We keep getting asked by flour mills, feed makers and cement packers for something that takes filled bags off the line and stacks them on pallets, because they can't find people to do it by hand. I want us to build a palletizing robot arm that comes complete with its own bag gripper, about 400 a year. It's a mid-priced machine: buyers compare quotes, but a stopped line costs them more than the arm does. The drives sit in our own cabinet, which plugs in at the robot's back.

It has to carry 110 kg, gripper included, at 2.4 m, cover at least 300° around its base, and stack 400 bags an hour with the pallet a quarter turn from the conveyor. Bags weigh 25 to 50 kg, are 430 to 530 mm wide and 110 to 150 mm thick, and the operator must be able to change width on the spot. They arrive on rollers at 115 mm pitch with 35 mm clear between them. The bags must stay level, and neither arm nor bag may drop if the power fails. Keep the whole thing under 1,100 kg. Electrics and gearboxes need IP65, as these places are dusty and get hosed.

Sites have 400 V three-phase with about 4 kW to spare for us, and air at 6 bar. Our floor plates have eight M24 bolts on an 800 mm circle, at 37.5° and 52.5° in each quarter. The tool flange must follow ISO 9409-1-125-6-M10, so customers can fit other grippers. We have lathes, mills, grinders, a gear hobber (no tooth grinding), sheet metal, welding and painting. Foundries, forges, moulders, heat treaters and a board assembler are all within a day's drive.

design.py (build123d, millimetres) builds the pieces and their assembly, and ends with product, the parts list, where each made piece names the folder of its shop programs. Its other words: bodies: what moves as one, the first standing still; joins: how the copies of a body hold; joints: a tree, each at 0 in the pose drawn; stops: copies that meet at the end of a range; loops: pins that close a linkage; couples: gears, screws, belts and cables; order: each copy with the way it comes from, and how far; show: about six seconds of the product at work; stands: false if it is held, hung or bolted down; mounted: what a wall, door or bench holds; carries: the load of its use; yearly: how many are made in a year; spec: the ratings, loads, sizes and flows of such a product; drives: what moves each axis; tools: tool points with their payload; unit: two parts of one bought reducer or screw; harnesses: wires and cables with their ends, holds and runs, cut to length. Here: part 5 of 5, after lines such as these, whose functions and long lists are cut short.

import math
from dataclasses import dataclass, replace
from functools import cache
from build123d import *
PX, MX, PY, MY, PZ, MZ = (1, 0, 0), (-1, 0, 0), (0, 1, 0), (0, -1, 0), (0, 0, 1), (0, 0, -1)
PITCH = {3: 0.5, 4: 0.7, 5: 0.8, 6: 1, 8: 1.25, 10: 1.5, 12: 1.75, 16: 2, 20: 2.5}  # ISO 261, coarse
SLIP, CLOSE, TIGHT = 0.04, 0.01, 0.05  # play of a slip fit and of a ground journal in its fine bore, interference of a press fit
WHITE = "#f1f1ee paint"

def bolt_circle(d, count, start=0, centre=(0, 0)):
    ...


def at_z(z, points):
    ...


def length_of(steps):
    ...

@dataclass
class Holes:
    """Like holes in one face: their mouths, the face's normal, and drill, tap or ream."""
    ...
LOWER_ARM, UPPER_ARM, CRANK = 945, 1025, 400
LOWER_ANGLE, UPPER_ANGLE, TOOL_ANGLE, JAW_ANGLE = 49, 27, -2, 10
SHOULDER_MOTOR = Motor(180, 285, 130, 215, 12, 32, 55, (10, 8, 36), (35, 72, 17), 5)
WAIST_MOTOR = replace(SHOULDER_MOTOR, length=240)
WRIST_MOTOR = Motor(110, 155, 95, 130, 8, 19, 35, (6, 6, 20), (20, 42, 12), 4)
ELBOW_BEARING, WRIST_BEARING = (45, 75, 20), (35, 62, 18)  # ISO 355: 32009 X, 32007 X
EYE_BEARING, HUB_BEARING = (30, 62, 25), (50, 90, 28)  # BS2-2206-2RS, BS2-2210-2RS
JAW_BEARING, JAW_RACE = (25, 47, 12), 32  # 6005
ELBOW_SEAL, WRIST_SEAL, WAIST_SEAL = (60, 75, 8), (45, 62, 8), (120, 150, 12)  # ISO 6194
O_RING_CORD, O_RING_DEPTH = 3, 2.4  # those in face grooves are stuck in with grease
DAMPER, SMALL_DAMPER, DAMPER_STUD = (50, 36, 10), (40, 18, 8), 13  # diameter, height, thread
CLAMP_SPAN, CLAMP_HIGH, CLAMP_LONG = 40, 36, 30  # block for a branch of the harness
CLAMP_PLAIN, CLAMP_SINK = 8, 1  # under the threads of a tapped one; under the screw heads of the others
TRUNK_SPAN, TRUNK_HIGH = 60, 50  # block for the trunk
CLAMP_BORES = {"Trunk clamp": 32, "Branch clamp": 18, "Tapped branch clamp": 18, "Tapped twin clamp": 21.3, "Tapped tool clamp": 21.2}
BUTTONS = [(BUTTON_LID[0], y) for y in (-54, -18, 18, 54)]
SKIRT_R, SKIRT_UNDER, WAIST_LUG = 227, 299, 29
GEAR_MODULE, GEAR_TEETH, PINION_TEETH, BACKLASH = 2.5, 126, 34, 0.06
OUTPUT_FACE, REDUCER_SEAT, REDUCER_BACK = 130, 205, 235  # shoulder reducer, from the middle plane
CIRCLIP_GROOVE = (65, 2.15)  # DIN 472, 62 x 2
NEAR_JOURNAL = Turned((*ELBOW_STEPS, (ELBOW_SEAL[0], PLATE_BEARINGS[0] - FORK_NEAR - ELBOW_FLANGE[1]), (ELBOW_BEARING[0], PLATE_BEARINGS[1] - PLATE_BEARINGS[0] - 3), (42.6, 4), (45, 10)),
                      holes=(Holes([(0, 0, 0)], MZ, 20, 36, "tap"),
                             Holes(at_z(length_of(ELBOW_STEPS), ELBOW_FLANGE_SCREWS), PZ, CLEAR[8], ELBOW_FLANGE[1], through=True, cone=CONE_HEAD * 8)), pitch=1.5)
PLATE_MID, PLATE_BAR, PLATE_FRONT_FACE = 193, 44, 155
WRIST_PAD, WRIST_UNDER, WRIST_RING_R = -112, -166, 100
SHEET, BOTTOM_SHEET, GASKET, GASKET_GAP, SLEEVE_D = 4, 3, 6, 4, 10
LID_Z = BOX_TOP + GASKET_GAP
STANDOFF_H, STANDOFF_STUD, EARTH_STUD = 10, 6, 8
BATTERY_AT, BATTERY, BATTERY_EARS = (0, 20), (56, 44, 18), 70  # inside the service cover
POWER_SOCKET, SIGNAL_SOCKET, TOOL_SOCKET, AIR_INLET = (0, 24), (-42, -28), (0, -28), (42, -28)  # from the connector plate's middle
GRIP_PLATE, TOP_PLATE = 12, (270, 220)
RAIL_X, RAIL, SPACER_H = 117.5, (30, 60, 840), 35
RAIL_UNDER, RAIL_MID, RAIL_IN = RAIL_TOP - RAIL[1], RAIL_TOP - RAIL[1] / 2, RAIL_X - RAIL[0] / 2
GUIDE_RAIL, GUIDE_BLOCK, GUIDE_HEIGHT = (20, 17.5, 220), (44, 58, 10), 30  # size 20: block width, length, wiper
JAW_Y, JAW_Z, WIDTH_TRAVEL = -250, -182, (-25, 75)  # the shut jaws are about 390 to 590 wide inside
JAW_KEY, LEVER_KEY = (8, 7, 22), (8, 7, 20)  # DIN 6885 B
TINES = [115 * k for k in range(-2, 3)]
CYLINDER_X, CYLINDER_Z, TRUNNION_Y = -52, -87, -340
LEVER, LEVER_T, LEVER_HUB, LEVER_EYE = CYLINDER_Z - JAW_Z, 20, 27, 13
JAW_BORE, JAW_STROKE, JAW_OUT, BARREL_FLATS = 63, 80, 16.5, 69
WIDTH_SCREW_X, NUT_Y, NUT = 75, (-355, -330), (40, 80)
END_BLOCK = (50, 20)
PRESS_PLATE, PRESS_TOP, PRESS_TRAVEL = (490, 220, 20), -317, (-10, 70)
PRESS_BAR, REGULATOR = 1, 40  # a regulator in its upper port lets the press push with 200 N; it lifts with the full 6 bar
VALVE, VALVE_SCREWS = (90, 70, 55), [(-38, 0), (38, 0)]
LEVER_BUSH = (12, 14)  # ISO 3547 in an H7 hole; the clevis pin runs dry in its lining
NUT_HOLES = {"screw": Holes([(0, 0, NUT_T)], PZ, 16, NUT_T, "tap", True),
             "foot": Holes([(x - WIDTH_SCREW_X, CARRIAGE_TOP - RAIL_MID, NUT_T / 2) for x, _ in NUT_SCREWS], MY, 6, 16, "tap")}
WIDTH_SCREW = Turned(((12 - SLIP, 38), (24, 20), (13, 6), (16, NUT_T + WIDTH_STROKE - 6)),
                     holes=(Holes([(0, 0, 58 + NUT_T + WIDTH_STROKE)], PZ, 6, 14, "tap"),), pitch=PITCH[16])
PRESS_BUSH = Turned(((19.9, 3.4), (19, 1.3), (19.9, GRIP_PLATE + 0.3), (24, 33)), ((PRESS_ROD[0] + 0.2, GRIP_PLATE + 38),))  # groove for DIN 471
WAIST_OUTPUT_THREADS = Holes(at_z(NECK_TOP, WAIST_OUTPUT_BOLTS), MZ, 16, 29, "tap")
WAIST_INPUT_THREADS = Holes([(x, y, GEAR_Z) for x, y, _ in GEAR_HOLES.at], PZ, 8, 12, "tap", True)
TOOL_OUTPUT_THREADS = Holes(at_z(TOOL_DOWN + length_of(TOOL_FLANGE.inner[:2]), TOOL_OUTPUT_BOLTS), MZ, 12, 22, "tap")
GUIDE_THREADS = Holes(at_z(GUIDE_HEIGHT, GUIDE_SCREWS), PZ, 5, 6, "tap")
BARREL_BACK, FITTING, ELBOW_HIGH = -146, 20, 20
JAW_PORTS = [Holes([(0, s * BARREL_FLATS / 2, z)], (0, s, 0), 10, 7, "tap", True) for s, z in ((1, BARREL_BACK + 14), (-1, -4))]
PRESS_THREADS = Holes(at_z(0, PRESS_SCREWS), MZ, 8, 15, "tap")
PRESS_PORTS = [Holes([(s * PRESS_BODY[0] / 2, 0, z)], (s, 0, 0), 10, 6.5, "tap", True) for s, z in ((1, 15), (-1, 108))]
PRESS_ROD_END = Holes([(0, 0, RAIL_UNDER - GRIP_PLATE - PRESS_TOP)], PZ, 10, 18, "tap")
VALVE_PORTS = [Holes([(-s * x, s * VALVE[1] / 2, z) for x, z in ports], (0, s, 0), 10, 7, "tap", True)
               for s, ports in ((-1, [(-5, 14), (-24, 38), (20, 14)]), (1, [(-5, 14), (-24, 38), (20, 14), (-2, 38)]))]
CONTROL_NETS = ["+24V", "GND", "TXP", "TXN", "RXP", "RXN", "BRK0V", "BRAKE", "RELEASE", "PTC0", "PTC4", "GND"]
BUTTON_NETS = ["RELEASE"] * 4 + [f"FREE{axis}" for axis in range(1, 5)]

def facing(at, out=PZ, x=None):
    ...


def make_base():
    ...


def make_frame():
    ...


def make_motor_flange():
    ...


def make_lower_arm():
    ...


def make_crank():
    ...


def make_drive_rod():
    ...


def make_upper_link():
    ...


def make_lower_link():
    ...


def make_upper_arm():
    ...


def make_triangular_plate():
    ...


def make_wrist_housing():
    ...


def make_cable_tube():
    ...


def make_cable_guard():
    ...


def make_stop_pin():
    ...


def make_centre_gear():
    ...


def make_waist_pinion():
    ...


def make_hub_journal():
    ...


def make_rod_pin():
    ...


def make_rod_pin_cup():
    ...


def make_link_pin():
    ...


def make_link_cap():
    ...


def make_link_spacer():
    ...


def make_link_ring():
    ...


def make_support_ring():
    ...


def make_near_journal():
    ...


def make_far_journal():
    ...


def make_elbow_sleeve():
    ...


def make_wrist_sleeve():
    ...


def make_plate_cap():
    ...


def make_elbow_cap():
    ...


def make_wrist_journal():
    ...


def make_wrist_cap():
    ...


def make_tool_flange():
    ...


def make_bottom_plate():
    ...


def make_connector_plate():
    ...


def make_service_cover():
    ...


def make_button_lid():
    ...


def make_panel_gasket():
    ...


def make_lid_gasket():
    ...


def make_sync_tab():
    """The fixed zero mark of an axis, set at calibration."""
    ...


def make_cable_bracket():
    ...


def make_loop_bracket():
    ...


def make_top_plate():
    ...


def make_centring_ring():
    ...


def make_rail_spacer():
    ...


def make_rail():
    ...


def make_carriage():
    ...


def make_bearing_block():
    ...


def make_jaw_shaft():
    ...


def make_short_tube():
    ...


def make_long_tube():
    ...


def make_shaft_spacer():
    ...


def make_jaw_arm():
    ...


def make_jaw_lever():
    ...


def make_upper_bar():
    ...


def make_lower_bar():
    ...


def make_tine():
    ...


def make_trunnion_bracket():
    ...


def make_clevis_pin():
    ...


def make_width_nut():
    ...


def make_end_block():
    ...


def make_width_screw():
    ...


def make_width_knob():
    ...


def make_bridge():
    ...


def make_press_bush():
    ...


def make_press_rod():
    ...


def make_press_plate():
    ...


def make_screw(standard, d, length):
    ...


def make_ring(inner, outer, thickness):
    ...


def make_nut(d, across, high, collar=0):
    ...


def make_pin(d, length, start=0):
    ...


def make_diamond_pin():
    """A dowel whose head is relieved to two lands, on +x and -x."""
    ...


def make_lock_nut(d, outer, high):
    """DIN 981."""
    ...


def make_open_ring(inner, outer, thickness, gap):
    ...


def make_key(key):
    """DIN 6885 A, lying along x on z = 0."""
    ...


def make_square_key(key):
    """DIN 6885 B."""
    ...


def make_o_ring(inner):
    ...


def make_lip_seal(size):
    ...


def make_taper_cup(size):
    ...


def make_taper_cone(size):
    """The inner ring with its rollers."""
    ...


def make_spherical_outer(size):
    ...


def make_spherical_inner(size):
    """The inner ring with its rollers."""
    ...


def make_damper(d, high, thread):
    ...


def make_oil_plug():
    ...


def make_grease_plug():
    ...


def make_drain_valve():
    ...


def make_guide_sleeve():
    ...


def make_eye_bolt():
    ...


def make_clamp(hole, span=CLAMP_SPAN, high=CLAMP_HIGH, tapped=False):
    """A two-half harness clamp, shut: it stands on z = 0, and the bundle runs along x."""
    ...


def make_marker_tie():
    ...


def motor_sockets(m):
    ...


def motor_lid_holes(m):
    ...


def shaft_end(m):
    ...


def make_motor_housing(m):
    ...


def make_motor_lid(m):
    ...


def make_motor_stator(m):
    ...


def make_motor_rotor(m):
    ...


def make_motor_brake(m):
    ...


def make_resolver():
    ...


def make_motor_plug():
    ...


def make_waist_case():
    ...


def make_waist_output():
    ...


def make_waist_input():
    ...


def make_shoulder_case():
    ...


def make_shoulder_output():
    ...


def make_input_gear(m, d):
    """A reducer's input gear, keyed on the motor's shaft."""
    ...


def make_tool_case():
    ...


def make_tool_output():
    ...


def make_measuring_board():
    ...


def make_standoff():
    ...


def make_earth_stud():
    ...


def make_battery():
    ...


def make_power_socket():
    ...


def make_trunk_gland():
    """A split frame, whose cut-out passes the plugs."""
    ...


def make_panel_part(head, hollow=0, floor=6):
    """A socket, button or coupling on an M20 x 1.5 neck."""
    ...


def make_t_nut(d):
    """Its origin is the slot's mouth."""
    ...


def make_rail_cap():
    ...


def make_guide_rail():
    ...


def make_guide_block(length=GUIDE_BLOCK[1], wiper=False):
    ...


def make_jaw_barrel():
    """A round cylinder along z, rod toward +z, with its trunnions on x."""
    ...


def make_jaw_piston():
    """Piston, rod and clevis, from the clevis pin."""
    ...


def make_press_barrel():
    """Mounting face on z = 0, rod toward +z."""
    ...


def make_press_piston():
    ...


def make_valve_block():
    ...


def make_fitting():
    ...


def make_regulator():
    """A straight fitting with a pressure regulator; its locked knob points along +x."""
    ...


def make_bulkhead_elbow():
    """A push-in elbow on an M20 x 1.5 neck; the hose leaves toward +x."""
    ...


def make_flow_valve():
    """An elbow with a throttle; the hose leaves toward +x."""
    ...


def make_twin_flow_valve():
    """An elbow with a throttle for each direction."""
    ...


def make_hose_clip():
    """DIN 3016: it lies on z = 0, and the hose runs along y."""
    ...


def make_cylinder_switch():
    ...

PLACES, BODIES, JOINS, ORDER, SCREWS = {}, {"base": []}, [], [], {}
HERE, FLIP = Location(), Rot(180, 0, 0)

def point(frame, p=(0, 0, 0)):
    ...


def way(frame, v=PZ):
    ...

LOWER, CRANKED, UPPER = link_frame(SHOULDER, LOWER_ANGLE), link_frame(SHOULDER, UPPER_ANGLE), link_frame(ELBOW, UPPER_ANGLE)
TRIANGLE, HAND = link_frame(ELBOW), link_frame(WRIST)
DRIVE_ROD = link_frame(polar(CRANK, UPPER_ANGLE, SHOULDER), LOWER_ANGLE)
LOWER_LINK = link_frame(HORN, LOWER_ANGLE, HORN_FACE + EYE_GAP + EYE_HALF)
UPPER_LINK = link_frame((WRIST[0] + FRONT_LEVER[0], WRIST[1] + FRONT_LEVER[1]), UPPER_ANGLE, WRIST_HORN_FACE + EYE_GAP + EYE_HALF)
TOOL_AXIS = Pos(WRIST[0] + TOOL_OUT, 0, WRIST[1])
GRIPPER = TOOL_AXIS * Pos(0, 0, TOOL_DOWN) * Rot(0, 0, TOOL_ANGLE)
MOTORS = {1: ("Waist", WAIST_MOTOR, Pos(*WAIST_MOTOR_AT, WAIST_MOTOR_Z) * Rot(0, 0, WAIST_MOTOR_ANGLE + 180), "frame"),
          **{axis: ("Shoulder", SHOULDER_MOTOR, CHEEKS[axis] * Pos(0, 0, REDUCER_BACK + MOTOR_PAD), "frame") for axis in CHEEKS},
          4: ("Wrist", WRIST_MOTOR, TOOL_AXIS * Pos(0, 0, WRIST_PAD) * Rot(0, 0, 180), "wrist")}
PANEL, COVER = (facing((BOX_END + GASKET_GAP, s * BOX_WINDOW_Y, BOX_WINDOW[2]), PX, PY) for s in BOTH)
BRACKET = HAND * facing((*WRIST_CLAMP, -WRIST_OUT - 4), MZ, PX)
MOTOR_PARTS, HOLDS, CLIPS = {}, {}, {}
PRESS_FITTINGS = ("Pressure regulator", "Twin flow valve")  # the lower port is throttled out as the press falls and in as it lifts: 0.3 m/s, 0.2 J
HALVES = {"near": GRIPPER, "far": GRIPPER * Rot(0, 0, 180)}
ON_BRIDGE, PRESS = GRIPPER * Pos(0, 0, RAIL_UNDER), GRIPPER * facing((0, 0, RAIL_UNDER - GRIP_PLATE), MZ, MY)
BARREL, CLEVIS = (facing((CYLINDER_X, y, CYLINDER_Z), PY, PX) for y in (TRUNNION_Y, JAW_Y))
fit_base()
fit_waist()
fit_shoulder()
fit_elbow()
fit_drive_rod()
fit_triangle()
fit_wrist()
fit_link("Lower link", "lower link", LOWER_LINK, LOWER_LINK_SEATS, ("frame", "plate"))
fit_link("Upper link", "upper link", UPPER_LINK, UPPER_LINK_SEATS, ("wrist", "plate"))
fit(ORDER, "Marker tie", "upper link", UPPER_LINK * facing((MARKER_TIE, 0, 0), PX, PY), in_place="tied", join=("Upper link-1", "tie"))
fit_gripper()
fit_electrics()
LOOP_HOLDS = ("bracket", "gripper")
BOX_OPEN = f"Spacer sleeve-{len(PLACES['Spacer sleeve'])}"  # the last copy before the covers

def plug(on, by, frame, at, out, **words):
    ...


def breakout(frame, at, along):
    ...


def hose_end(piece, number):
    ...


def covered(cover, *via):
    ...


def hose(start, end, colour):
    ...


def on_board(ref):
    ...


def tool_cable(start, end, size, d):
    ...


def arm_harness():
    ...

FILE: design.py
def gripper_loop():
    """The wearing part over axis 4: an arch behind the wrist, which still has slack when it lies round the flange."""
    ends = {"wrist plug": plug("Wrist socket-1", "M12 8", PLACES["Wrist socket"][0], (0, 0, 4), PZ, exit=way(BRACKET)), "wrist air": hose_end("Bulkhead elbow", 1),
            "valves": plug("Valve block-1", "M12 8", ON_BRIDGE, (-22, VALVE[1] / 2, 41), PY), "valve air": hose_end("Fitting", 7)}
    runs = [["wrist plug", 82, "bracket"], ["wrist air", 90, "bracket"],
            covered("conduit 17", "bracket", 1240, *(point(TOOL_AXIS, p) for p in ((-40, 350, 110), (0, 575, 10), (0, 400, -140))), "gripper"),
            ["gripper", 140, "valves"], ["gripper", 158, "valve air"]]
    return {"name": "Gripper loop", "ends": ends, "holds": {name: HOLDS[name] for name in LOOP_HOLDS}, "runs": runs,
            "cables": [hose("wrist air", "valve air", "black"), tool_cable("wrist plug", "valves", 0.14, 5.4)]}


def base_harnesses():
    buttons = {f"button {k}": plug(f"Brake button-{k}", "solder", HERE, (*p, LID_Z + SHEET - 20), MZ, row=PY, pitch=6) for k, p in enumerate(BUTTONS, 1)}
    return [{"name": "Controller link", "after": BOX_OPEN,
             "ends": {"board": on_board("J5"), "socket": plug("Connector plate-1", "M23 12", PANEL, (*SIGNAL_SOCKET, SHEET - 20), MZ, drawn="Signal socket-1", keyed="insert upright")},
             "runs": [{"via": ["board", 310, [300, -90, 85], [300, 20, 45], "socket"], "cover": "twisted"}],
             "wires": [[net, f"board.{k + 1}", f"socket.{k + 1}", f"AWG20 {COLOURS[k % 10]}", 3.2 if net.startswith("BR") else 1.6 if net == "RELEASE" else 0.3]
                       for k, net in enumerate(CONTROL_NETS)]},
            {"name": "Brake buttons", "after": "@connector plate", "ends": {"board": on_board("J6"), **buttons}, "holds": {"fan": breakout(HERE, (300, -60, 125), PY)},
             "runs": [{"via": ["board", 120, "fan"], "cover": "sleeve"}, *(["fan", length, end] for length, end in zip((140, 150, 170, 195), buttons))],
             "wires": [[net, f"board.{k + 1}", f"button {k % 4 + 1}.{k // 4 + 1}", "AWG22 " + ("red" if k < 4 else COLOURS[k]), 0.8] for k, net in enumerate(BUTTON_NETS)]},
            {"name": "Battery lead", "after": "@button lid",
             "ends": {"board": on_board("J7"), "pack": plug("Battery-1", "lead", PLACES["Battery"][0], (0, 0, BATTERY[2]), PZ, row=PY, pitch=3)},
             "runs": [covered("twisted", "board", 240, "pack")], "wires": [["VBAT", "board.1", "pack.1", "AWG24 red", 0.0005], ["GND", "board.2", "pack.2", "AWG24 black", 0.0005]]}]


def air_line(name, start, end, *between, **holds):
    return {"name": name, "ends": {"valve": start, "cylinder": end}, "holds": holds, "runs": [["valve", *between, "cylinder"]], "cables": [hose("valve", "cylinder", "white")]}


def gripper_harnesses(k, side, half):
    switch = {"switch": plug(f"Cylinder switch-{k + 1}", "lead", PLACES["Cylinder switch"][k], (38, 0, 17), PZ),
              "block": plug("Valve block-1", "M8 3", half, (37, -VALVE[1] / 2, RAIL_UNDER + 27), MY)}
    return [air_line(f"Opening hose, {side}", hose_end("Fitting", 3 * k + 1), hose_end("Flow valve", 2 * k + 1),
                     270, point(half, (-15, -160, -190)), "clip", 202, point(half, (-62, -360, -172)), clip=CLIPS[side]),
            air_line(f"Closing hose, {side}", hose_end("Fitting", 3 * k + 2), hose_end("Flow valve", 2 * k + 2), 315, point(half, (-38, -210, 0))),
            air_line(f"Press hose, {side}", hose_end("Fitting", 3 * k + 3), hose_end(PRESS_FITTINGS[k], 1), (260, 225)[k], point(half, (22, -130, -130))),
            {"name": f"Switch lead, {side}", "ends": switch, "runs": [["block", 395, point(half, (22, -230, -25)), "switch"]],
             "cables": [{"kind": "3x0.14 robot cable", "d": 2.9, "from": "block", "to": "switch",
                         "cores": [["TOOL24V", "1", "1", "brown", 0.02], [f"{side.upper()}SHUT", "4", "4", "black", 0.01], ["TOOL0V", "3", "3", "blue", 0.02]]}]}]  # IEC 61076-2-104


COLOURS = ["white", "brown", "green", "yellow", "grey", "pink", "blue", "red", "black", "violet"]  # DIN 47100
PAIR_COLOURS = [colour for row in (COLOURS[::2], COLOURS[1::2]) for colour in (*row[:3], "bare", *row[3:])]
HARNESSES = [arm_harness(), gripper_loop(), *base_harnesses(), *(harness for k, (side, half) in enumerate(HALVES.items()) for harness in gripper_harnesses(k, side, half))]


# ======================================================================== Pieces
def threads(*sets):
    """The tapped holes among sets of holes."""
    return [{"male": False, "d": h.d, "pitch": PITCH[h.d], "from": list(p), "to": list(Vector(p) - Vector(h.out) * h.depth)} for h in sets if h.kind == "tap" for p in h.at]


def axial_thread(d, z0, z1, male=True, pitch=0):
    return [{"male": male, "d": d, "pitch": pitch or PITCH[d], "from": [0, 0, z0], "to": [0, 0, z1]}]


def bought(name, finish="steel", grams=0, material="steel", **words):
    return {"bought": name, "finish": finish, "material": material, **({"grams": grams} if grams else {}), **words}


def unit(name, **parts):
    """The parts of one bought unit: finish, grams and tapped holes of each."""
    return {part.replace("_", " "): bought(name, finish, grams, **({"threads": threads(*holes)} if holes else {})) for part, (finish, grams, *holes) in parts.items()}


def motor_pieces(kind, m, name, grams):
    shares = {"housing": (WHITE, 0.32, motor_sockets(m), motor_lid_holes(m)), "stator": ("copper", 0.32), "rotor": ("steel", 0.2, shaft_end(m)),
              "brake": ("blackened steel", 0.11), "resolver": ("zinc steel", 0.01), "bearing": ("steel", 0.01), "lid": (WHITE, 0.02)}
    return unit(f"AC servo motor {name} with 24 V brake, resolver and thermistor",
                **{f"{kind}_motor_{part}": (finish, round(share * grams), *holes) for part, (finish, share, *holes) in shares.items()})


def clamp_threads():
    return threads(Holes(at_z(CLAMP_PLAIN, bolt_circle(CLAMP_SPAN, 2, 90)), MZ, 6, CLAMP_HIGH - CLAMP_PLAIN, "tap"))


MADE = {
    ("ductile iron", WHITE): ["Base", "Frame", "Motor flange", "Lower arm", "Crank", "Drive rod", "Upper arm"],  # EN-GJS-500-7
    ("aluminium A356", WHITE): ["Triangular plate", "Lower link", "Upper link", "Wrist housing"],  # the foundry heat-treats them to T6
    ("alloy steel 42CrMo4", "steel"): ["Centre gear", "Waist pinion", "Elbow sleeve", "Wrist sleeve"],
    ("alloy steel 42CrMo4", "blackened steel"): ["Hub journal", "Near journal", "Far journal", "Wrist journal", "Link pin", "Link spacer", "Tool flange", "Jaw lever"],
    ("alloy steel 42CrMo4", WHITE): ["Link cap", "Rod pin", "Rod pin cup"],
    ("mild steel S235", WHITE): ["Connector plate", "Service cover", "Button lid", "Bottom plate", "Sync tab", "Cable bracket", "Loop bracket", "Stop pin"],
    ("mild steel S235", "blackened steel"): ["Short tube", "Long tube"],
    ("aluminium 6061-T6", WHITE): ["Plate cap", "Elbow cap", "Wrist cap"],
    ("aluminium 6061-T6", "aluminium"): ["Top plate", "Centring ring", "Rail spacer", "Carriage", "Bearing block", "Jaw arm", "Upper bar", "Lower bar", "Trunnion bracket", "End block", "Bridge"],
    ("aluminium 6061-T6", "black anodised aluminium"): ["Width knob"],
    ("aluminium 6063-T6", "aluminium"): ["Rail"],
    ("stainless steel 304", "stainless steel"): ["Tine", "Width screw", "Clevis pin"],
    ("steel C45", "blackened steel"): ["Jaw shaft", "Shaft spacer", "Cable tube"],  # the shaft's bar is bought ground to h6
    ("hardened shaft steel", "steel"): ["Press rod"],
    ("foam", "black rubber"): ["Panel gasket", "Lid gasket"],  # closed-cell EPDM
    ("brass C360", "brass"): ["Width nut"],
    ("acetal (POM)", "white plastic"): ["Support ring", "Link ring", "Press bush"],
    ("acetal (POM)", "#4a4630 plastic"): ["Cable guard"],
    ("acetal (POM)", "#e6dcc0 plastic"): ["Press plate"]}
PIECES = {name: {"folder": name.lower().replace(" ", "_"), "material": material, "finish": finish} for (material, finish), names in MADE.items() for name in names}
PIECES["Width screw"]["threads"] = axial_thread(16, length_of(WIDTH_SCREW.outer[:-1]), length_of(WIDTH_SCREW.outer)) + threads(*WIDTH_SCREW.holes)
PIECES["Width nut"]["threads"] = threads(*NUT_HOLES.values())
PIECES |= {
    **motor_pieces("Waist", WAIST_MOTOR, "5 kW 20 N m 400 V", 22000),
    **motor_pieces("Shoulder", SHOULDER_MOTOR, "5.5 kW 22 N m 400 V", 25000),
    **motor_pieces("Wrist", WRIST_MOTOR, "1.5 kW 5 N m 400 V", 6500),
    **unit("sealed hollow cycloidal reducer, size RV-320C, 35.61 to 1", Waist_reducer_case=(WHITE, 30000), Waist_reducer_output=("steel", 46000, WAIST_OUTPUT_THREADS),
           Waist_reducer_input=("steel", 4000, WAIST_INPUT_THREADS)),
    **unit("sealed cycloidal reducer, size RV-320E, 171 to 1", Shoulder_reducer_case=(WHITE, 16000), Shoulder_reducer_output=("steel", 28000), Shoulder_input_gear=("steel", 800)),
    **unit("sealed cycloidal reducer, size RV-40E, 57 to 1", Tool_reducer_case=(WHITE, 5000), Tool_reducer_output=("steel", 4300, TOOL_OUTPUT_THREADS), Tool_input_gear=("steel", 250)),
    **unit("tapered roller bearing 32009 X", Elbow_bearing_outer_ring=("steel", 120), Elbow_bearing_inner_ring=("steel", 220)),
    **unit("tapered roller bearing 32007 X", Wrist_bearing_outer_ring=("steel", 80), Wrist_bearing_inner_ring=("steel", 140)),
    **unit("sealed spherical roller bearing BS2-2206-2RS", Eye_bearing_outer_ring=("steel", 150), Eye_bearing_inner_ring=("steel", 190)),
    **unit("sealed spherical roller bearing BS2-2210-2RS", Hub_bearing_outer_ring=("steel", 300), Hub_bearing_inner_ring=("steel", 400)),
    **{f"Jaw bearing {ring} ring": {"bought": "BEARING 6005"} for ring in ("outer", "inner")},
    **unit("linear guide HGH20, rail 220", Guide_rail=("steel", 480), Guide_block=("steel", 280, GUIDE_THREADS), Guide_wiper=("#a01820 plastic", 10)),
    **unit("pneumatic cylinder 63 x 80 with trunnions, clevis and spring-applied 2 kN lock at the retracted end, 10 bar", Jaw_cylinder_barrel=("aluminium", 1250, *JAW_PORTS), Jaw_cylinder_rod=("chrome", 550)),
    **unit("compact pneumatic cylinder 50 x 80 with self-adjusting end cushions, 10 bar", Press_cylinder_barrel=("aluminium", 750, PRESS_THREADS, *PRESS_PORTS), Press_cylinder_rod=("chrome", 330, PRESS_ROD_END)),
    **{f"{kind} seal": bought("radial shaft seal {} x {} x {}".format(*size), "black rubber", material="rubber NBR")
       for kind, size in (("Waist", WAIST_SEAL), ("Elbow", ELBOW_SEAL), ("Wrist", WRIST_SEAL))},
    **{name: {"bought": f"ORING {name.split()[1]}x{O_RING_CORD}", "material": "rubber NBR"} for name in PLACES if name.startswith("O-ring")},
    **{f"Key {key[0]}x{key[2]}": bought("parallel key DIN 6885 {} x {} x {}".format(*key)) for key in (SHOULDER_MOTOR.key, WRIST_MOTOR.key, JAW_KEY, LEVER_KEY)},
    **{f"T-nut M{d}": bought(f"T-slot nut M{d} for slot 8", "zinc steel", threads=axial_thread(d, -0.5, -8.1, False)) for d in (5, 6, 8)},
    **{name: bought(f"two-half cable clamp, bore {hole}", "white plastic", material="PP", **({"threads": clamp_threads()} if "Tapped" in name else {})) for name, hole in CLAMP_BORES.items()},
    "Lock nut M45": bought("lock nut KM9", threads=axial_thread(45, 0, 10, False, NEAR_JOURNAL.pitch)),
    "Spacer sleeve": bought("spacer sleeve 6.4 x 10 x 4", "zinc steel"),
    "Wave washer": {"bought": "DIN137 M12"},
    "Lock nut M12": {"bought": "ISO7040 M12"},
    "Washer M12": {"bought": "ISO7089 M12"},
    "Tie rod": {"bought": "ROD M12x190"},
    "Dowel": {"bought": "ISO2338 10x16"},
    "Diamond pin": bought("hardened diamond locating pin, press-fit shank 10 s6 x 11, head 9.96 x 6.5"),
    "E-clip": {"bought": "DIN6799 9"},
    "Circlip": bought("circlip DIN 472 62 x 2", "blackened steel", material="spring steel", flexible=True),
    "Bush circlip": bought("circlip DIN 471 20 x 1.2", "blackened steel", material="spring steel"),
    "End washer": bought("shaft end washer 8.4 x 40 x 4", "blackened steel"),
    "Marker tie": bought("cable tie 7 x 200", "black plastic", material="PA6", flexible=True),
    "Rail cap": bought("end cap with barbed pegs for profile 30 x 60", "black plastic", material="PA6"),
    "Trunnion bush": bought("wrapped plain bearing 14 x 16 x 12", "bronze", material="phosphor bronze"),
    "Lever bush": bought("PTFE-lined wrapped plain bearing {} x {} x {}".format(*LEVER_BUSH, LEVER_T), "bronze", material="phosphor bronze"),
    "Stop washer": bought("washer DIN 440 6.6 x 22 x 2", "zinc steel"),
    **{name: bought("polyurethane buffer {} x {}, M{}".format(*size), "#e8e6dc plastic", grams, "TPU", threads=axial_thread(size[2], 0, -DAMPER_STUD))
       for name, size, grams in (("Damper", DAMPER, 110), ("Small damper", SMALL_DAMPER, 45))},
    "Oil plug": bought("screw plug M16 with seal", WHITE, threads=axial_thread(16, 0, -12)),
    "Grease plug": bought("screw plug M10 with seal", WHITE, threads=axial_thread(10, 0, -10)),
    "Drain valve": bought("oil drain valve M16 with cap", "blackened steel", threads=axial_thread(16, 0, -12)),
    "Guide sleeve": bought("flanged guide sleeve 25 x 30 x 66", "blackened steel"),
    "Eye bolt": bought("eye bolt M16", "zinc steel", threads=axial_thread(16, 0, -27)),
    "Trunk gland": bought("split EMC cable entry frame with grommets that contact the screens, size 16 B, IP65", "aluminium", 200, "aluminium"),
    "Motor plug": bought("coded circular plug M17 with screen clamp", "nickel", 45, "brass", threads=axial_thread(16, 0, -8)),
    "Standoff": bought("hexagon standoff M4 x 10", "brass", material="brass", threads=axial_thread(4, 0, -STANDOFF_STUD) + axial_thread(4, STANDOFF_H, 2, False)),
    "Earth stud": bought("earth stud M6 with nut", "brass", material="brass", threads=axial_thread(6, 0, -EARTH_STUD)),
    "Battery": bought("lithium battery pack 7.2 V 2.6 Ah with fuse, not rechargeable", "blue plastic", 70, "ABS"),
    "Power socket": bought("heavy-duty bulkhead socket, size 16 B, four 4-pole modules, screen clamps and earth, 830 V 40 A", "dark grey paint", 290, "aluminium"),
    "Signal socket": bought("panel socket M23, 12 poles", "nickel", 60, "brass", threads=axial_thread(20, 0, -20, pitch=1.5)),
    "Air inlet": bought("bulkhead push-in fitting 8", "nickel", 45, "brass", threads=axial_thread(20, 0, -20, pitch=1.5)),
    "Wrist socket": bought("panel socket M12, 8 poles", "nickel", 35, "brass", threads=axial_thread(20, 0, -20, pitch=1.5)),
    "Bulkhead elbow": bought("bulkhead push-in elbow 8", "nickel", 55, "brass", threads=axial_thread(20, 0, -20, pitch=1.5)),
    "Brake button": bought("guarded push button 24 V 3 A, IP67", "black plastic", 25, "PA6", threads=axial_thread(20, 0, -20, pitch=1.5)),
    "Panel nut": bought("thin nut M20 x 1.5", "nickel", material="brass", threads=axial_thread(20, 0, 4, False, 1.5)),
    "Valve block": bought("valve block with one spring-return and two bistable 5/2 valves 24 V 1 W, silencers, pressure switch and sensor inputs", "light grey plastic", 650, "aluminium", threads=threads(*VALVE_PORTS)),
    "Fitting": bought("push-in fitting M10, hose 8", "nickel", 15, "brass", threads=axial_thread(10, 0, -6)),
    "Pressure regulator": bought("screw-in pressure regulator 1 to 8 bar with free return, M10, hose 8", "dark grey plastic", 30, "PBT", threads=axial_thread(10, 0, -6)),
    "Flow valve": bought("swivel flow control valve M10, hose 8", "#e8dcc0 plastic", 35, "PBT", threads=axial_thread(10, 0, -6)),
    "Twin flow valve": bought("swivel flow control valve M10 with meter-in and meter-out throttles, hose 8", "#e8dcc0 plastic", 45, "PBT", threads=axial_thread(10, 0, -6)),
    "Hose clip": bought("rubber-lined P-clip DIN 3016, 8 x 12", "zinc steel", 6),
    "Cylinder switch": bought("cylinder switch 24 V with band clip", "dark grey plastic", 20, "spring steel", flexible=True),  # only its band is steel and bends
    "Measuring board": {"folder": "measuring_board", "material": "FR4", "finish": "green"},
    **SCREWS}


def copies(piece, shape):
    return [spot * shape for spot in PLACES[piece]]


def hinge(name, on, moves, frame, at=(0, 0, 0), **words):
    return {"name": name, "type": "hinge", "on": on, "moves": moves, "at": point(frame, at), "axis": way(frame), **words}


def slide(name, on, moves, frame, travel, **words):
    return {**hinge(name, on, moves, frame, **words), "type": "slide", "range": list(travel)}


def loop(first, second, frame, length):
    return {"between": [first, second], "at": point(frame, (length, 0, 0)), "axis": way(frame)}


def jaw_joints(n, side, half):
    carriage = f"{side} carriage"
    return [hinge(f"{side} width screw", "gripper", f"{side} width screw", half * facing((WIDTH_SCREW_X, (END_BLOCK[1] - RAIL[2]) / 2, RAIL_MID), PY),
                  range=[-360 * travel / PITCH[16] for travel in WIDTH_TRAVEL[::-1]], holds_by=[f"Wave washer-{n}", f"End block-{n}"]),
            slide(f"{side} width", "gripper", carriage, half * facing((RAIL_X, JAW_Y, RAIL_UNDER - 10), PY), WIDTH_TRAVEL),
            hinge(f"{side} jaw", carriage, f"{side} jaw", half * facing((0, JAW_Y, JAW_Z), MX)),
            hinge(f"{side} trunnion", carriage, f"{side} barrel", half * facing((CYLINDER_X, TRUNNION_Y, CYLINDER_Z), PX)),
            slide(f"{side} cylinder", f"{side} barrel", f"{side} piston", half * BARREL, (-JAW_OUT, JAW_STROKE - JAW_OUT))]


def servo(axis, rated, peak, speed):
    return {"joint": f"axis {axis}", "by": [MOTOR_PARTS[axis]["stator"], MOTOR_PARTS[axis]["rotor"]], "rated": rated, "peak": peak, "speed": speed, "brake": True}


def air_way(piece, number, barrel, z, bar=6):
    """From the mouth of a fitting to a cylinder's chamber."""
    mouth = hose_end(piece, number)
    return {"of": "air", "bar": bar, "in": [a - 2 * b for a, b in zip(mouth["at"], mouth["out"])], "out": point(barrel, (0, 18, z)), "bore": 3}


def jaws(stroke, press):
    return {"near cylinder": stroke, "far cylinder": stroke, "press": press}


def arm(*angles):
    return {f"axis {k + 1}": angle for k, angle in enumerate(angles)}


if __name__ == "__main__":
    assembly = Compound(children=[
        *copies("Base", make_base()),  # Base
        *copies("Guide sleeve", make_guide_sleeve()),  # Guide sleeve
        *copies("Eye bolt", make_eye_bolt()),  # Eye bolt
        *copies("Drain valve", make_drain_valve()),  # Drain valve
        *copies("Cable tube", make_cable_tube()),  # Cable tube
        *copies("O-ring 133", make_o_ring(133)),  # O-ring 133
        *copies("Cap screw M5x30", make_screw("ISO4762", 5, 30)),  # Cap screw M5x30
        *copies("Waist reducer case", make_waist_case()),  # Waist reducer case
        *copies("Waist reducer output", make_waist_output()),  # Waist reducer output
        *copies("Waist reducer input", make_waist_input()),  # Waist reducer input
        *copies("Centre gear", make_centre_gear()),  # Centre gear
        *copies("Cap screw M8x25", make_screw("ISO4762", 8, 25)),  # Cap screw M8x25
        *copies("O-ring 365", make_o_ring(365)),  # O-ring 365
        *copies("Frame", make_frame()),  # Frame
        *copies("Cap screw M12x50", make_screw("ISO4762", 12, 50)),  # Cap screw M12x50
        *copies("Stop pin", make_stop_pin()),  # Stop pin
        *copies("Countersunk screw M12x40", make_screw("ISO10642", 12, 40)),  # Countersunk screw M12x40
        *copies("Cap screw M20x110", make_screw("ISO4762", 20, 110)),  # Cap screw M20x110
        *copies("O-ring 312", make_o_ring(312)),  # O-ring 312
        *copies("O-ring 265", make_o_ring(265)),  # O-ring 265
        *copies("O-ring 140", make_o_ring(140)),  # O-ring 140
        *copies("Cap screw M16x60", make_screw("ISO4762", 16, 60)),  # Cap screw M16x60
        *copies("Waist seal", make_lip_seal(WAIST_SEAL)),  # Waist seal
        *copies("Cable guard", make_cable_guard()),  # Cable guard
        *copies("O-ring 145", make_o_ring(145)),  # O-ring 145
        *copies("Oil plug", make_oil_plug()),  # Oil plug
        *copies("Waist motor housing", make_motor_housing(WAIST_MOTOR)),  # Waist motor housing
        *copies("Waist motor stator", make_motor_stator(WAIST_MOTOR)),  # Waist motor stator
        *copies("Waist motor brake", make_motor_brake(WAIST_MOTOR)),  # Waist motor brake
        *copies("Waist motor rotor", make_motor_rotor(WAIST_MOTOR)),  # Waist motor rotor
        *copies("Waist motor resolver", make_resolver()),  # Waist motor resolver
        *copies("Waist motor bearing", make_ring(*WAIST_MOTOR.bearing)),  # Waist motor bearing
        *copies("Waist motor lid", make_motor_lid(WAIST_MOTOR)),  # Waist motor lid
        *copies("Cap screw M5x12", make_screw("ISO4762", 5, 12)),  # Cap screw M5x12
        *copies("Key 10x36", make_key(SHOULDER_MOTOR.key)),  # Key 10x36
        *copies("Waist pinion", make_waist_pinion()),  # Waist pinion
        *copies("End washer", make_ring(8.4, 40, 4)),  # End washer
        *copies("Cap screw M8x20", make_screw("ISO4762", 8, 20)),  # Cap screw M8x20
        *copies("Cap screw M12x30", make_screw("ISO4762", 12, 30)),  # Cap screw M12x30
        *copies("Damper", make_damper(*DAMPER)),  # Damper
        *copies("Small damper", make_damper(*SMALL_DAMPER)),  # Small damper
        *copies("Trunk clamp", make_clamp(CLAMP_BORES["Trunk clamp"], TRUNK_SPAN, TRUNK_HIGH)),  # Trunk clamp
        *copies("Cap screw M6x60", make_screw("ISO4762", 6, 60)),  # Cap screw M6x60
        *copies("Branch clamp", make_clamp(CLAMP_BORES["Branch clamp"])),  # Branch clamp
        *copies("Cap screw M6x45", make_screw("ISO4762", 6, 45)),  # Cap screw M6x45
        *copies("Tapped branch clamp", make_clamp(CLAMP_BORES["Tapped branch clamp"], tapped=True)),  # Tapped branch clamp
        *copies("Tapped twin clamp", make_clamp(CLAMP_BORES["Tapped twin clamp"], tapped=True)),  # Tapped twin clamp
        *copies("Shoulder reducer case", make_shoulder_case()),  # Shoulder reducer case
        *copies("Shoulder reducer output", make_shoulder_output()),  # Shoulder reducer output
        *copies("O-ring 224", make_o_ring(224)),  # O-ring 224
        *copies("O-ring 155", make_o_ring(155)),  # O-ring 155
        *copies("Crank", make_crank()),  # Crank
        *copies("Cap screw M16x120", make_screw("ISO4762", 16, 120)),  # Cap screw M16x120
        *copies("Lower arm", make_lower_arm()),  # Lower arm
        *copies("Hub journal", make_hub_journal()),  # Hub journal
        *copies("Hub bearing outer ring", make_spherical_outer(HUB_BEARING)),  # Hub bearing outer ring
        *copies("Hub bearing inner ring", make_spherical_inner(HUB_BEARING)),  # Hub bearing inner ring
        *copies("Cap screw M6x80", make_screw("ISO4762", 6, 80)),  # Cap screw M6x80
        *copies("O-ring 279", make_o_ring(279)),  # O-ring 279
        *copies("Motor flange", make_motor_flange()),  # Motor flange
        *copies("Cap screw M12x65", make_screw("ISO4762", 12, 65)),  # Cap screw M12x65
        *copies("Shoulder motor housing", make_motor_housing(SHOULDER_MOTOR)),  # Shoulder motor housing
        *copies("Shoulder motor stator", make_motor_stator(SHOULDER_MOTOR)),  # Shoulder motor stator
        *copies("Shoulder motor brake", make_motor_brake(SHOULDER_MOTOR)),  # Shoulder motor brake
        *copies("Shoulder motor rotor", make_motor_rotor(SHOULDER_MOTOR)),  # Shoulder motor rotor
        *copies("Shoulder motor resolver", make_resolver()),  # Shoulder motor resolver
        *copies("Shoulder motor bearing", make_ring(*SHOULDER_MOTOR.bearing)),  # Shoulder motor bearing
        *copies("Shoulder motor lid", make_motor_lid(SHOULDER_MOTOR)),  # Shoulder motor lid
        *copies("Shoulder input gear", make_input_gear(SHOULDER_MOTOR, 50)),  # Shoulder input gear
        *copies("Cap screw M8x40", make_screw("ISO4762", 8, 40)),  # Cap screw M8x40
        *copies("Upper arm", make_upper_arm()),  # Upper arm
        *copies("Elbow bearing outer ring", make_taper_cup(ELBOW_BEARING)),  # Elbow bearing outer ring
        *copies("Elbow bearing inner ring", make_taper_cone(ELBOW_BEARING)),  # Elbow bearing inner ring
        *copies("Elbow seal", make_lip_seal(ELBOW_SEAL)),  # Elbow seal
        *copies("Wrist bearing outer ring", make_taper_cup(WRIST_BEARING)),  # Wrist bearing outer ring
        *copies("Wrist bearing inner ring", make_taper_cone(WRIST_BEARING)),  # Wrist bearing inner ring
        *copies("Wrist seal", make_lip_seal(WRIST_SEAL)),  # Wrist seal
        *copies("Countersunk screw M6x45", make_screw("ISO10642", 6, 45)),  # Countersunk screw M6x45
        *copies("Near journal", make_near_journal()),  # Near journal
        *copies("Elbow sleeve", make_elbow_sleeve()),  # Elbow sleeve
        *copies("Far journal", make_far_journal()),  # Far journal
        *copies("Elbow cap", make_elbow_cap()),  # Elbow cap
        *copies("O-ring 35", make_o_ring(35)),  # O-ring 35
        *copies("Drive rod", make_drive_rod()),  # Drive rod
        *copies("Eye bearing outer ring", make_spherical_outer(EYE_BEARING)),  # Eye bearing outer ring
        *copies("Eye bearing inner ring", make_spherical_inner(EYE_BEARING)),  # Eye bearing inner ring
        *copies("Circlip", make_open_ring(55, CIRCLIP_GROOVE[0], 2, 12)),  # Circlip
        *copies("Support ring", make_support_ring()),  # Support ring
        *copies("Rod pin", make_rod_pin()),  # Rod pin
        *copies("Rod pin cup", make_rod_pin_cup()),  # Rod pin cup
        *copies("Triangular plate", make_triangular_plate()),  # Triangular plate
        *copies("Lock nut M45", make_lock_nut(45, 65, 10)),  # Lock nut M45
        *copies("Plate cap", make_plate_cap()),  # Plate cap
        *copies("O-ring 70", make_o_ring(70)),  # O-ring 70
        *copies("Set screw M6x10", make_screw("ISO4026", 6, 10)),  # Set screw M6x10
        *copies("Wrist housing", make_wrist_housing()),  # Wrist housing
        *copies("Tool reducer case", make_tool_case()),  # Tool reducer case
        *copies("Tool reducer output", make_tool_output()),  # Tool reducer output
        *copies("Grease plug", make_grease_plug()),  # Grease plug
        *copies("Wrist motor housing", make_motor_housing(WRIST_MOTOR)),  # Wrist motor housing
        *copies("Wrist motor stator", make_motor_stator(WRIST_MOTOR)),  # Wrist motor stator
        *copies("Wrist motor brake", make_motor_brake(WRIST_MOTOR)),  # Wrist motor brake
        *copies("Wrist motor rotor", make_motor_rotor(WRIST_MOTOR)),  # Wrist motor rotor
        *copies("Wrist motor resolver", make_resolver()),  # Wrist motor resolver
        *copies("Wrist motor bearing", make_ring(*WRIST_MOTOR.bearing)),  # Wrist motor bearing

        *copies("Wrist motor lid", make_motor_lid(WRIST_MOTOR)),  # Wrist motor lid
        *copies("Cap screw M4x12", make_screw("ISO4762", 4, 12)),  # Cap screw M4x12
        *copies("O-ring 100", make_o_ring(100)),  # O-ring 100
        *copies("Key 6x20", make_key(WRIST_MOTOR.key)),  # Key 6x20
        *copies("Tool input gear", make_input_gear(WRIST_MOTOR, 32)),  # Tool input gear
        *copies("Cap screw M6x40", make_screw("ISO4762", 6, 40)),  # Cap screw M6x40
        *copies("Cap screw M8x30", make_screw("ISO4762", 8, 30)),  # Cap screw M8x30
        *copies("Tool flange", make_tool_flange()),  # Tool flange
        *copies("Cap screw M12x35", make_screw("ISO4762", 12, 35)),  # Cap screw M12x35
        *copies("Sync tab", make_sync_tab()),  # Sync tab
        *copies("Button screw M4x10", make_screw("ISO7380", 4, 10)),  # Button screw M4x10
        *copies("Cable bracket", make_cable_bracket()),  # Cable bracket
        *copies("Wrist socket", make_panel_part([(13, 0), (13, 4)])),  # Wrist socket
        *copies("Bulkhead elbow", make_bulkhead_elbow()),  # Bulkhead elbow
        *copies("Cap screw M6x50", make_screw("ISO4762", 6, 50)),  # Cap screw M6x50
        *copies("Tapped tool clamp", make_clamp(CLAMP_BORES["Tapped tool clamp"], tapped=True)),  # Tapped tool clamp
        *copies("Cap screw M6x35", make_screw("ISO4762", 6, 35)),  # Cap screw M6x35
        *copies("Tie rod", make_pin(12, 190, -190)),  # Tie rod
        *copies("Wrist journal", make_wrist_journal()),  # Wrist journal
        *copies("Wrist sleeve", make_wrist_sleeve()),  # Wrist sleeve
        *copies("Countersunk screw M5x16", make_screw("ISO10642", 5, 16)),  # Countersunk screw M5x16
        *copies("Washer M12", make_ring(13, 24, 2.5)),  # Washer M12
        *copies("Lock nut M12", make_nut(12, 18, 10.8, 14.4)),  # Lock nut M12
        *copies("Wrist cap", make_wrist_cap()),  # Wrist cap
        *copies("O-ring 27", make_o_ring(27)),  # O-ring 27
        *copies("Lower link", make_lower_link()),  # Lower link
        *copies("Link ring", make_link_ring()),  # Link ring
        *copies("Link spacer", make_link_spacer()),  # Link spacer
        *copies("Link pin", make_link_pin()),  # Link pin
        *copies("Link cap", make_link_cap()),  # Link cap
        *copies("Countersunk screw M12x90", make_screw("ISO10642", 12, 90)),  # Countersunk screw M12x90
        *copies("Upper link", make_upper_link()),  # Upper link
        *copies("Marker tie", make_marker_tie()),  # Marker tie
        *copies("Centring ring", make_centring_ring()),  # Centring ring
        *copies("Dowel", make_pin(10, 16)),  # Dowel
        *copies("Diamond pin", make_diamond_pin()),  # Diamond pin
        *copies("Top plate", make_top_plate()),  # Top plate
        *copies("Cap screw M10x30", make_screw("ISO4762", 10, 30)),  # Cap screw M10x30
        *copies("Loop bracket", make_loop_bracket()),  # Loop bracket
        *copies("Rail", make_rail()),  # Rail
        *copies("T-nut M8", make_t_nut(8)),  # T-nut M8
        *copies("T-nut M6", make_t_nut(6)),  # T-nut M6
        *copies("T-nut M5", make_t_nut(5)),  # T-nut M5
        *copies("Guide rail", make_guide_rail()),  # Guide rail
        *copies("Cap screw M5x16", make_screw("ISO4762", 5, 16)),  # Cap screw M5x16
        *copies("Guide block", make_guide_block()),  # Guide block
        *copies("Guide wiper", make_guide_block(GUIDE_BLOCK[2], wiper=True)),  # Guide wiper
        *copies("Rail cap", make_rail_cap()),  # Rail cap
        *copies("Rail spacer", make_rail_spacer()),  # Rail spacer
        *copies("Button screw M8x30", make_screw("ISO7380", 8, 30)),  # Button screw M8x30
        *copies("Bridge", make_bridge()),  # Bridge
        *copies("Press bush", make_press_bush()),  # Press bush
        *copies("Bush circlip", make_open_ring(PRESS_BUSH.outer[1][0], 25, 1.2, 3)),  # Bush circlip
        *copies("Press cylinder barrel", make_press_barrel()),  # Press cylinder barrel
        *copies("Press cylinder rod", make_press_piston()),  # Press cylinder rod
        *copies("Countersunk screw M8x25", make_screw("ISO10642", 8, 25)),  # Countersunk screw M8x25
        *copies("Valve block", make_valve_block()),  # Valve block
        *copies("Cap screw M5x50", make_screw("ISO4762", 5, 50)),  # Cap screw M5x50
        *copies("Fitting", make_fitting()),  # Fitting
        *copies("Pressure regulator", make_regulator()),  # Pressure regulator
        *copies("Press rod", make_press_rod()),  # Press rod
        *copies("Press plate", make_press_plate()),  # Press plate
        *copies("Countersunk screw M6x35", make_screw("ISO10642", 6, 35)),  # Countersunk screw M6x35
        *copies("Countersunk screw M10x35", make_screw("ISO10642", 10, 35)),  # Countersunk screw M10x35
        *copies("End block", make_end_block()),  # End block
        *copies("Width screw", make_width_screw()),  # Width screw
        *copies("Wave washer", make_ring(13, 24, 0.5)),  # Wave washer
        *copies("Width knob", make_width_knob()),  # Width knob
        *copies("Width nut", make_width_nut()),  # Width nut
        *copies("Stop washer", make_ring(6.6, 22, 2)),  # Stop washer
        *copies("Cap screw M6x12", make_screw("ISO4762", 6, 12)),  # Cap screw M6x12
        *copies("Carriage", make_carriage()),  # Carriage
        *copies("Jaw cylinder barrel", make_jaw_barrel()),  # Jaw cylinder barrel
        *copies("Jaw cylinder rod", make_jaw_piston()),  # Jaw cylinder rod
        *copies("Trunnion bracket", make_trunnion_bracket()),  # Trunnion bracket
        *copies("Trunnion bush", make_ring(14, 16 + TIGHT, GRIP_PLATE)),  # Trunnion bush
        *copies("Cap screw M6x25", make_screw("ISO4762", 6, 25)),  # Cap screw M6x25
        *copies("Cylinder switch", make_cylinder_switch()),  # Cylinder switch
        *copies("Flow valve", make_flow_valve()),  # Flow valve
        *copies("Twin flow valve", make_twin_flow_valve()),  # Twin flow valve
        *copies("Hose clip", make_hose_clip()),  # Hose clip
        *copies("Jaw shaft", make_jaw_shaft()),  # Jaw shaft
        *copies("Key 8x20", make_square_key(LEVER_KEY)),  # Key 8x20
        *copies("Jaw lever", make_jaw_lever()),  # Jaw lever
        *copies("Lever bush", make_ring(LEVER_BUSH[0], LEVER_BUSH[1] + TIGHT, LEVER_T)),  # Lever bush
        *copies("Set screw M6x12", make_screw("ISO4026", 6, 12)),  # Set screw M6x12
        *copies("Long tube", make_long_tube()),  # Long tube
        *copies("Bearing block", make_bearing_block()),  # Bearing block
        *copies("Jaw bearing outer ring", make_ring(JAW_RACE + 0.06, *JAW_BEARING[1:])),  # Jaw bearing outer ring
        *copies("Jaw bearing inner ring", make_ring(JAW_BEARING[0], JAW_RACE, JAW_BEARING[2])),  # Jaw bearing inner ring
        *copies("Shaft spacer", make_shaft_spacer()),  # Shaft spacer
        *copies("Key 8x22", make_square_key(JAW_KEY)),  # Key 8x22
        *copies("Jaw arm", make_jaw_arm()),  # Jaw arm
        *copies("Button screw M8x20", make_screw("ISO7380", 8, 20)),  # Button screw M8x20
        *copies("Short tube", make_short_tube()),  # Short tube
        *copies("Clevis pin", make_clevis_pin()),  # Clevis pin
        *copies("E-clip", make_open_ring(9, 18.5, 1.1, 7.6)),  # E-clip
        *copies("Upper bar", make_upper_bar()),  # Upper bar
        *copies("Tine", make_tine()),  # Tine
        *copies("Lower bar", make_lower_bar()),  # Lower bar
        *copies("Countersunk screw M6x20", make_screw("ISO10642", 6, 20)),  # Countersunk screw M6x20
        *copies("Countersunk screw M6x25", make_screw("ISO10642", 6, 25)),  # Countersunk screw M6x25
        *copies("Button screw M8x35", make_screw("ISO7380", 8, 35)),  # Button screw M8x35
        *copies("Bottom plate", make_bottom_plate()),  # Bottom plate
        *copies("Standoff", make_standoff()),  # Standoff
        *copies("Measuring board", make_measuring_board()),  # Measuring board
        *copies("Cap screw M4x8", make_screw("ISO4762", 4, 8)),  # Cap screw M4x8
        *copies("Battery", make_battery()),  # Battery
        *copies("Earth stud", make_earth_stud()),  # Earth stud
        *copies("Trunk gland", make_trunk_gland()),  # Trunk gland
        *copies("Cap screw M4x25", make_screw("ISO4762", 4, 25)),  # Cap screw M4x25
        *copies("Cap screw M6x16", make_screw("ISO4762", 6, 16)),  # Cap screw M6x16
        *copies("Motor plug", make_motor_plug()),  # Motor plug
        *copies("Lid gasket", make_lid_gasket()),  # Lid gasket
        *copies("Panel gasket", make_panel_gasket()),  # Panel gasket
        *copies("Spacer sleeve", make_ring(6.4, SLEEVE_D, GASKET_GAP)),  # Spacer sleeve
        *copies("Button lid", make_button_lid()),  # Button lid
        *copies("Brake button", make_panel_part([(14, 0), (14, 14, 1)], 22)),  # Brake button
        *copies("Panel nut", make_nut(20, 24, 4)),  # Panel nut
        *copies("Connector plate", make_connector_plate()),  # Connector plate
        *copies("Service cover", make_service_cover()),  # Service cover
        *copies("Power socket", make_power_socket()),  # Power socket
        *copies("Signal socket", make_panel_part([(13, 0), (13, 4), (11.5, 4), (11.5, 22)], 19)),  # Signal socket
        *copies("Air inlet", make_panel_part([(13, 0), (13, 5), (8, 5), (8, 18)], 6, -20)),  # Air inlet
    ])

product = {
    "name": "Palletizing robot with bag gripper",
    "yearly": 400,
    "pieces": PIECES,
    "bodies": BODIES,
    "joins": JOINS,
    "joints": [
        hinge("axis 1", "base", "frame", HERE, (0, 0, SKIRT_UNDER), range=[-165, 165]),
        hinge("axis 2", "frame", "lower arm", LOWER, (0, 0, REDUCER_SEAT), range=[0, 175 - LOWER_ANGLE]),
        # The controller keeps the crank 22 to 162 degrees from the lower arm
        hinge("axis 3", "frame", "crank", CRANKED, (0, 0, -REDUCER_SEAT), range=[-20 - UPPER_ANGLE, 120 - UPPER_ANGLE], after={"axis 2": 120 - UPPER_ANGLE}),
        hinge("elbow", "lower arm", "upper arm", UPPER),
        hinge("crank pin", "crank", "drive rod", DRIVE_ROD),
        hinge("plate pivot", "lower arm", "plate", TRIANGLE, (0, 0, PLATE_MID)),
        hinge("horn pin", "frame", "lower link", LOWER_LINK),
        hinge("wrist pivot", "upper arm", "wrist", HAND),
        hinge("plate pin", "plate", "upper link", UPPER_LINK, (UPPER_ARM, 0, 0)),
        # With the arm folded the controller keeps the gripper from turning into the shoulder
        hinge("axis 4", "wrist", "gripper", TOOL_AXIS, (0, 0, WRIST_UNDER), range=[-300 - TOOL_ANGLE, 300 - TOOL_ANGLE], after={"axis 2": 41}),
        hinge("centre gear", "frame", "centre gear", HERE, (0, 0, SKIRT_UNDER)),
        *(hinge(f"rotor {axis}", body, f"rotor {axis}", spot) for axis, (_, _, spot, body) in MOTORS.items()),
        *(joint for n, (side, half) in enumerate(HALVES.items(), 1) for joint in jaw_joints(n, side, half)),
        slide("press", "gripper", "press", ON_BRIDGE, PRESS_TRAVEL)],
    "loops": [loop("drive rod", "upper arm", DRIVE_ROD, LOWER_ARM), loop("lower link", "plate", LOWER_LINK, LOWER_ARM), loop("upper link", "wrist", UPPER_LINK, 0),
              *(loop(f"{side} piston", f"{side} jaw", half * facing((CYLINDER_X, JAW_Y, CYLINDER_Z), PX), 0) for side, half in HALVES.items())],
    "couples": [
        {"follows": "centre gear", "drive": "axis 1", "ratio": -35.61, "between": ["Waist reducer input-1", "Waist reducer output-1"], "unit": True},
        {"follows": "rotor 1", "drive": "centre gear", "ratio": -GEAR_TEETH / PINION_TEETH, "between": ["Waist pinion-1", "Centre gear-1"]},
        {"follows": "rotor 2", "drive": "axis 2", "ratio": 171, "between": ["Shoulder input gear-1", "Shoulder reducer output-1"], "unit": True},
        {"follows": "rotor 3", "drive": "axis 3", "ratio": -171, "between": ["Shoulder input gear-2", "Shoulder reducer output-2"], "unit": True},
        {"follows": "rotor 4", "drive": "axis 4", "ratio": 57, "between": ["Tool input gear-1", "Tool reducer output-1"], "unit": True},
        *({"follows": f"{side} width", "drive": f"{side} width screw", "ratio": -PITCH[16] / 360, "between": [f"Width nut-{n}", f"Width screw-{n}"]} for n, side in enumerate(HALVES, 1))],
    "stops": [{"joint": f"{side} width", "at": travel, "between": [f"Width nut-{n}", f"{stop}-{n}"]}
              for n, side in enumerate(HALVES, 1) for travel, stop in zip(WIDTH_TRAVEL, ("Width screw", "Stop washer"))],
    "drives": [servo(1, 2200, 6000, 145), servo(2, 3100, 7800, 110), servo(3, 3100, 7800, 120), servo(4, 240, 650, 400),
               *({"joint": f"{side} cylinder", "by": [f"Jaw cylinder barrel-{n}", f"Jaw cylinder rod-{n}"], "rated": 1400, "peak": 1680, "speed": 250} for n, side in enumerate(HALVES, 1)),
               {"joint": "press", "by": ["Press cylinder barrel-1", "Press cylinder rod-1"], "rated": 820, "peak": 980, "speed": 300}],  # as it lifts
    "tools": [{"on": "Tool flange-1", "at": point(GRIPPER), "payload_kg": 110}],
    "harnesses": HARNESSES,
    "order": ORDER,
    "show": [{"move": {**arm(0, 45, -10, 0), **jaws(60, 65)}, "seconds": 1},
             {"move": arm(0, 58, 14, 6), "seconds": 0.7},
             {"move": jaws(-JAW_OUT, 0), "seconds": 0.5},
             {"move": arm(0, 40, -25, 6), "seconds": 0.7},
             {"move": arm(95, 72, -15, 96), "seconds": 1.2},
             {"move": arm(95, 88, 10, 96), "seconds": 0.7},
             {"move": jaws(60, 65), "seconds": 0.5},
             {"move": arm(60, 45, -20, 40), "seconds": 0.8},
             {"move": {**arm(0, 0, 0, 0), **jaws(0, 0)}, "seconds": 1.1}],
    "spec": {"grams": 975000,
             "volts": 400, "watts": 4000,
             "work": [{"drive": f"{side} cylinder", "by": "fluid", "out": f"{side} jaw", "travel": 50, "newtons": 100000, "rated": 1680} for side in HALVES],  # 100 N m on each jaw
             "flows": [air_way("Flow valve", 1, HALVES["near"] * BARREL, BARREL_BACK + 32), air_way("Flow valve", 2, HALVES["near"] * BARREL, -30),
                       air_way("Pressure regulator", 1, PRESS, 40, PRESS_BAR), air_way("Twin flow valve", 1, PRESS, 104)],
             "mates": [["Tool flange-1", "PCD 125"]]},
    "carries": [{"on": [f"Tine-{k + 1}" for k in range(2 * len(TINES))], "newtons": 830}],  # the payload less the gripper, and the press with its plate
    "stands": False,
    "mounted": ["Base-1"]}
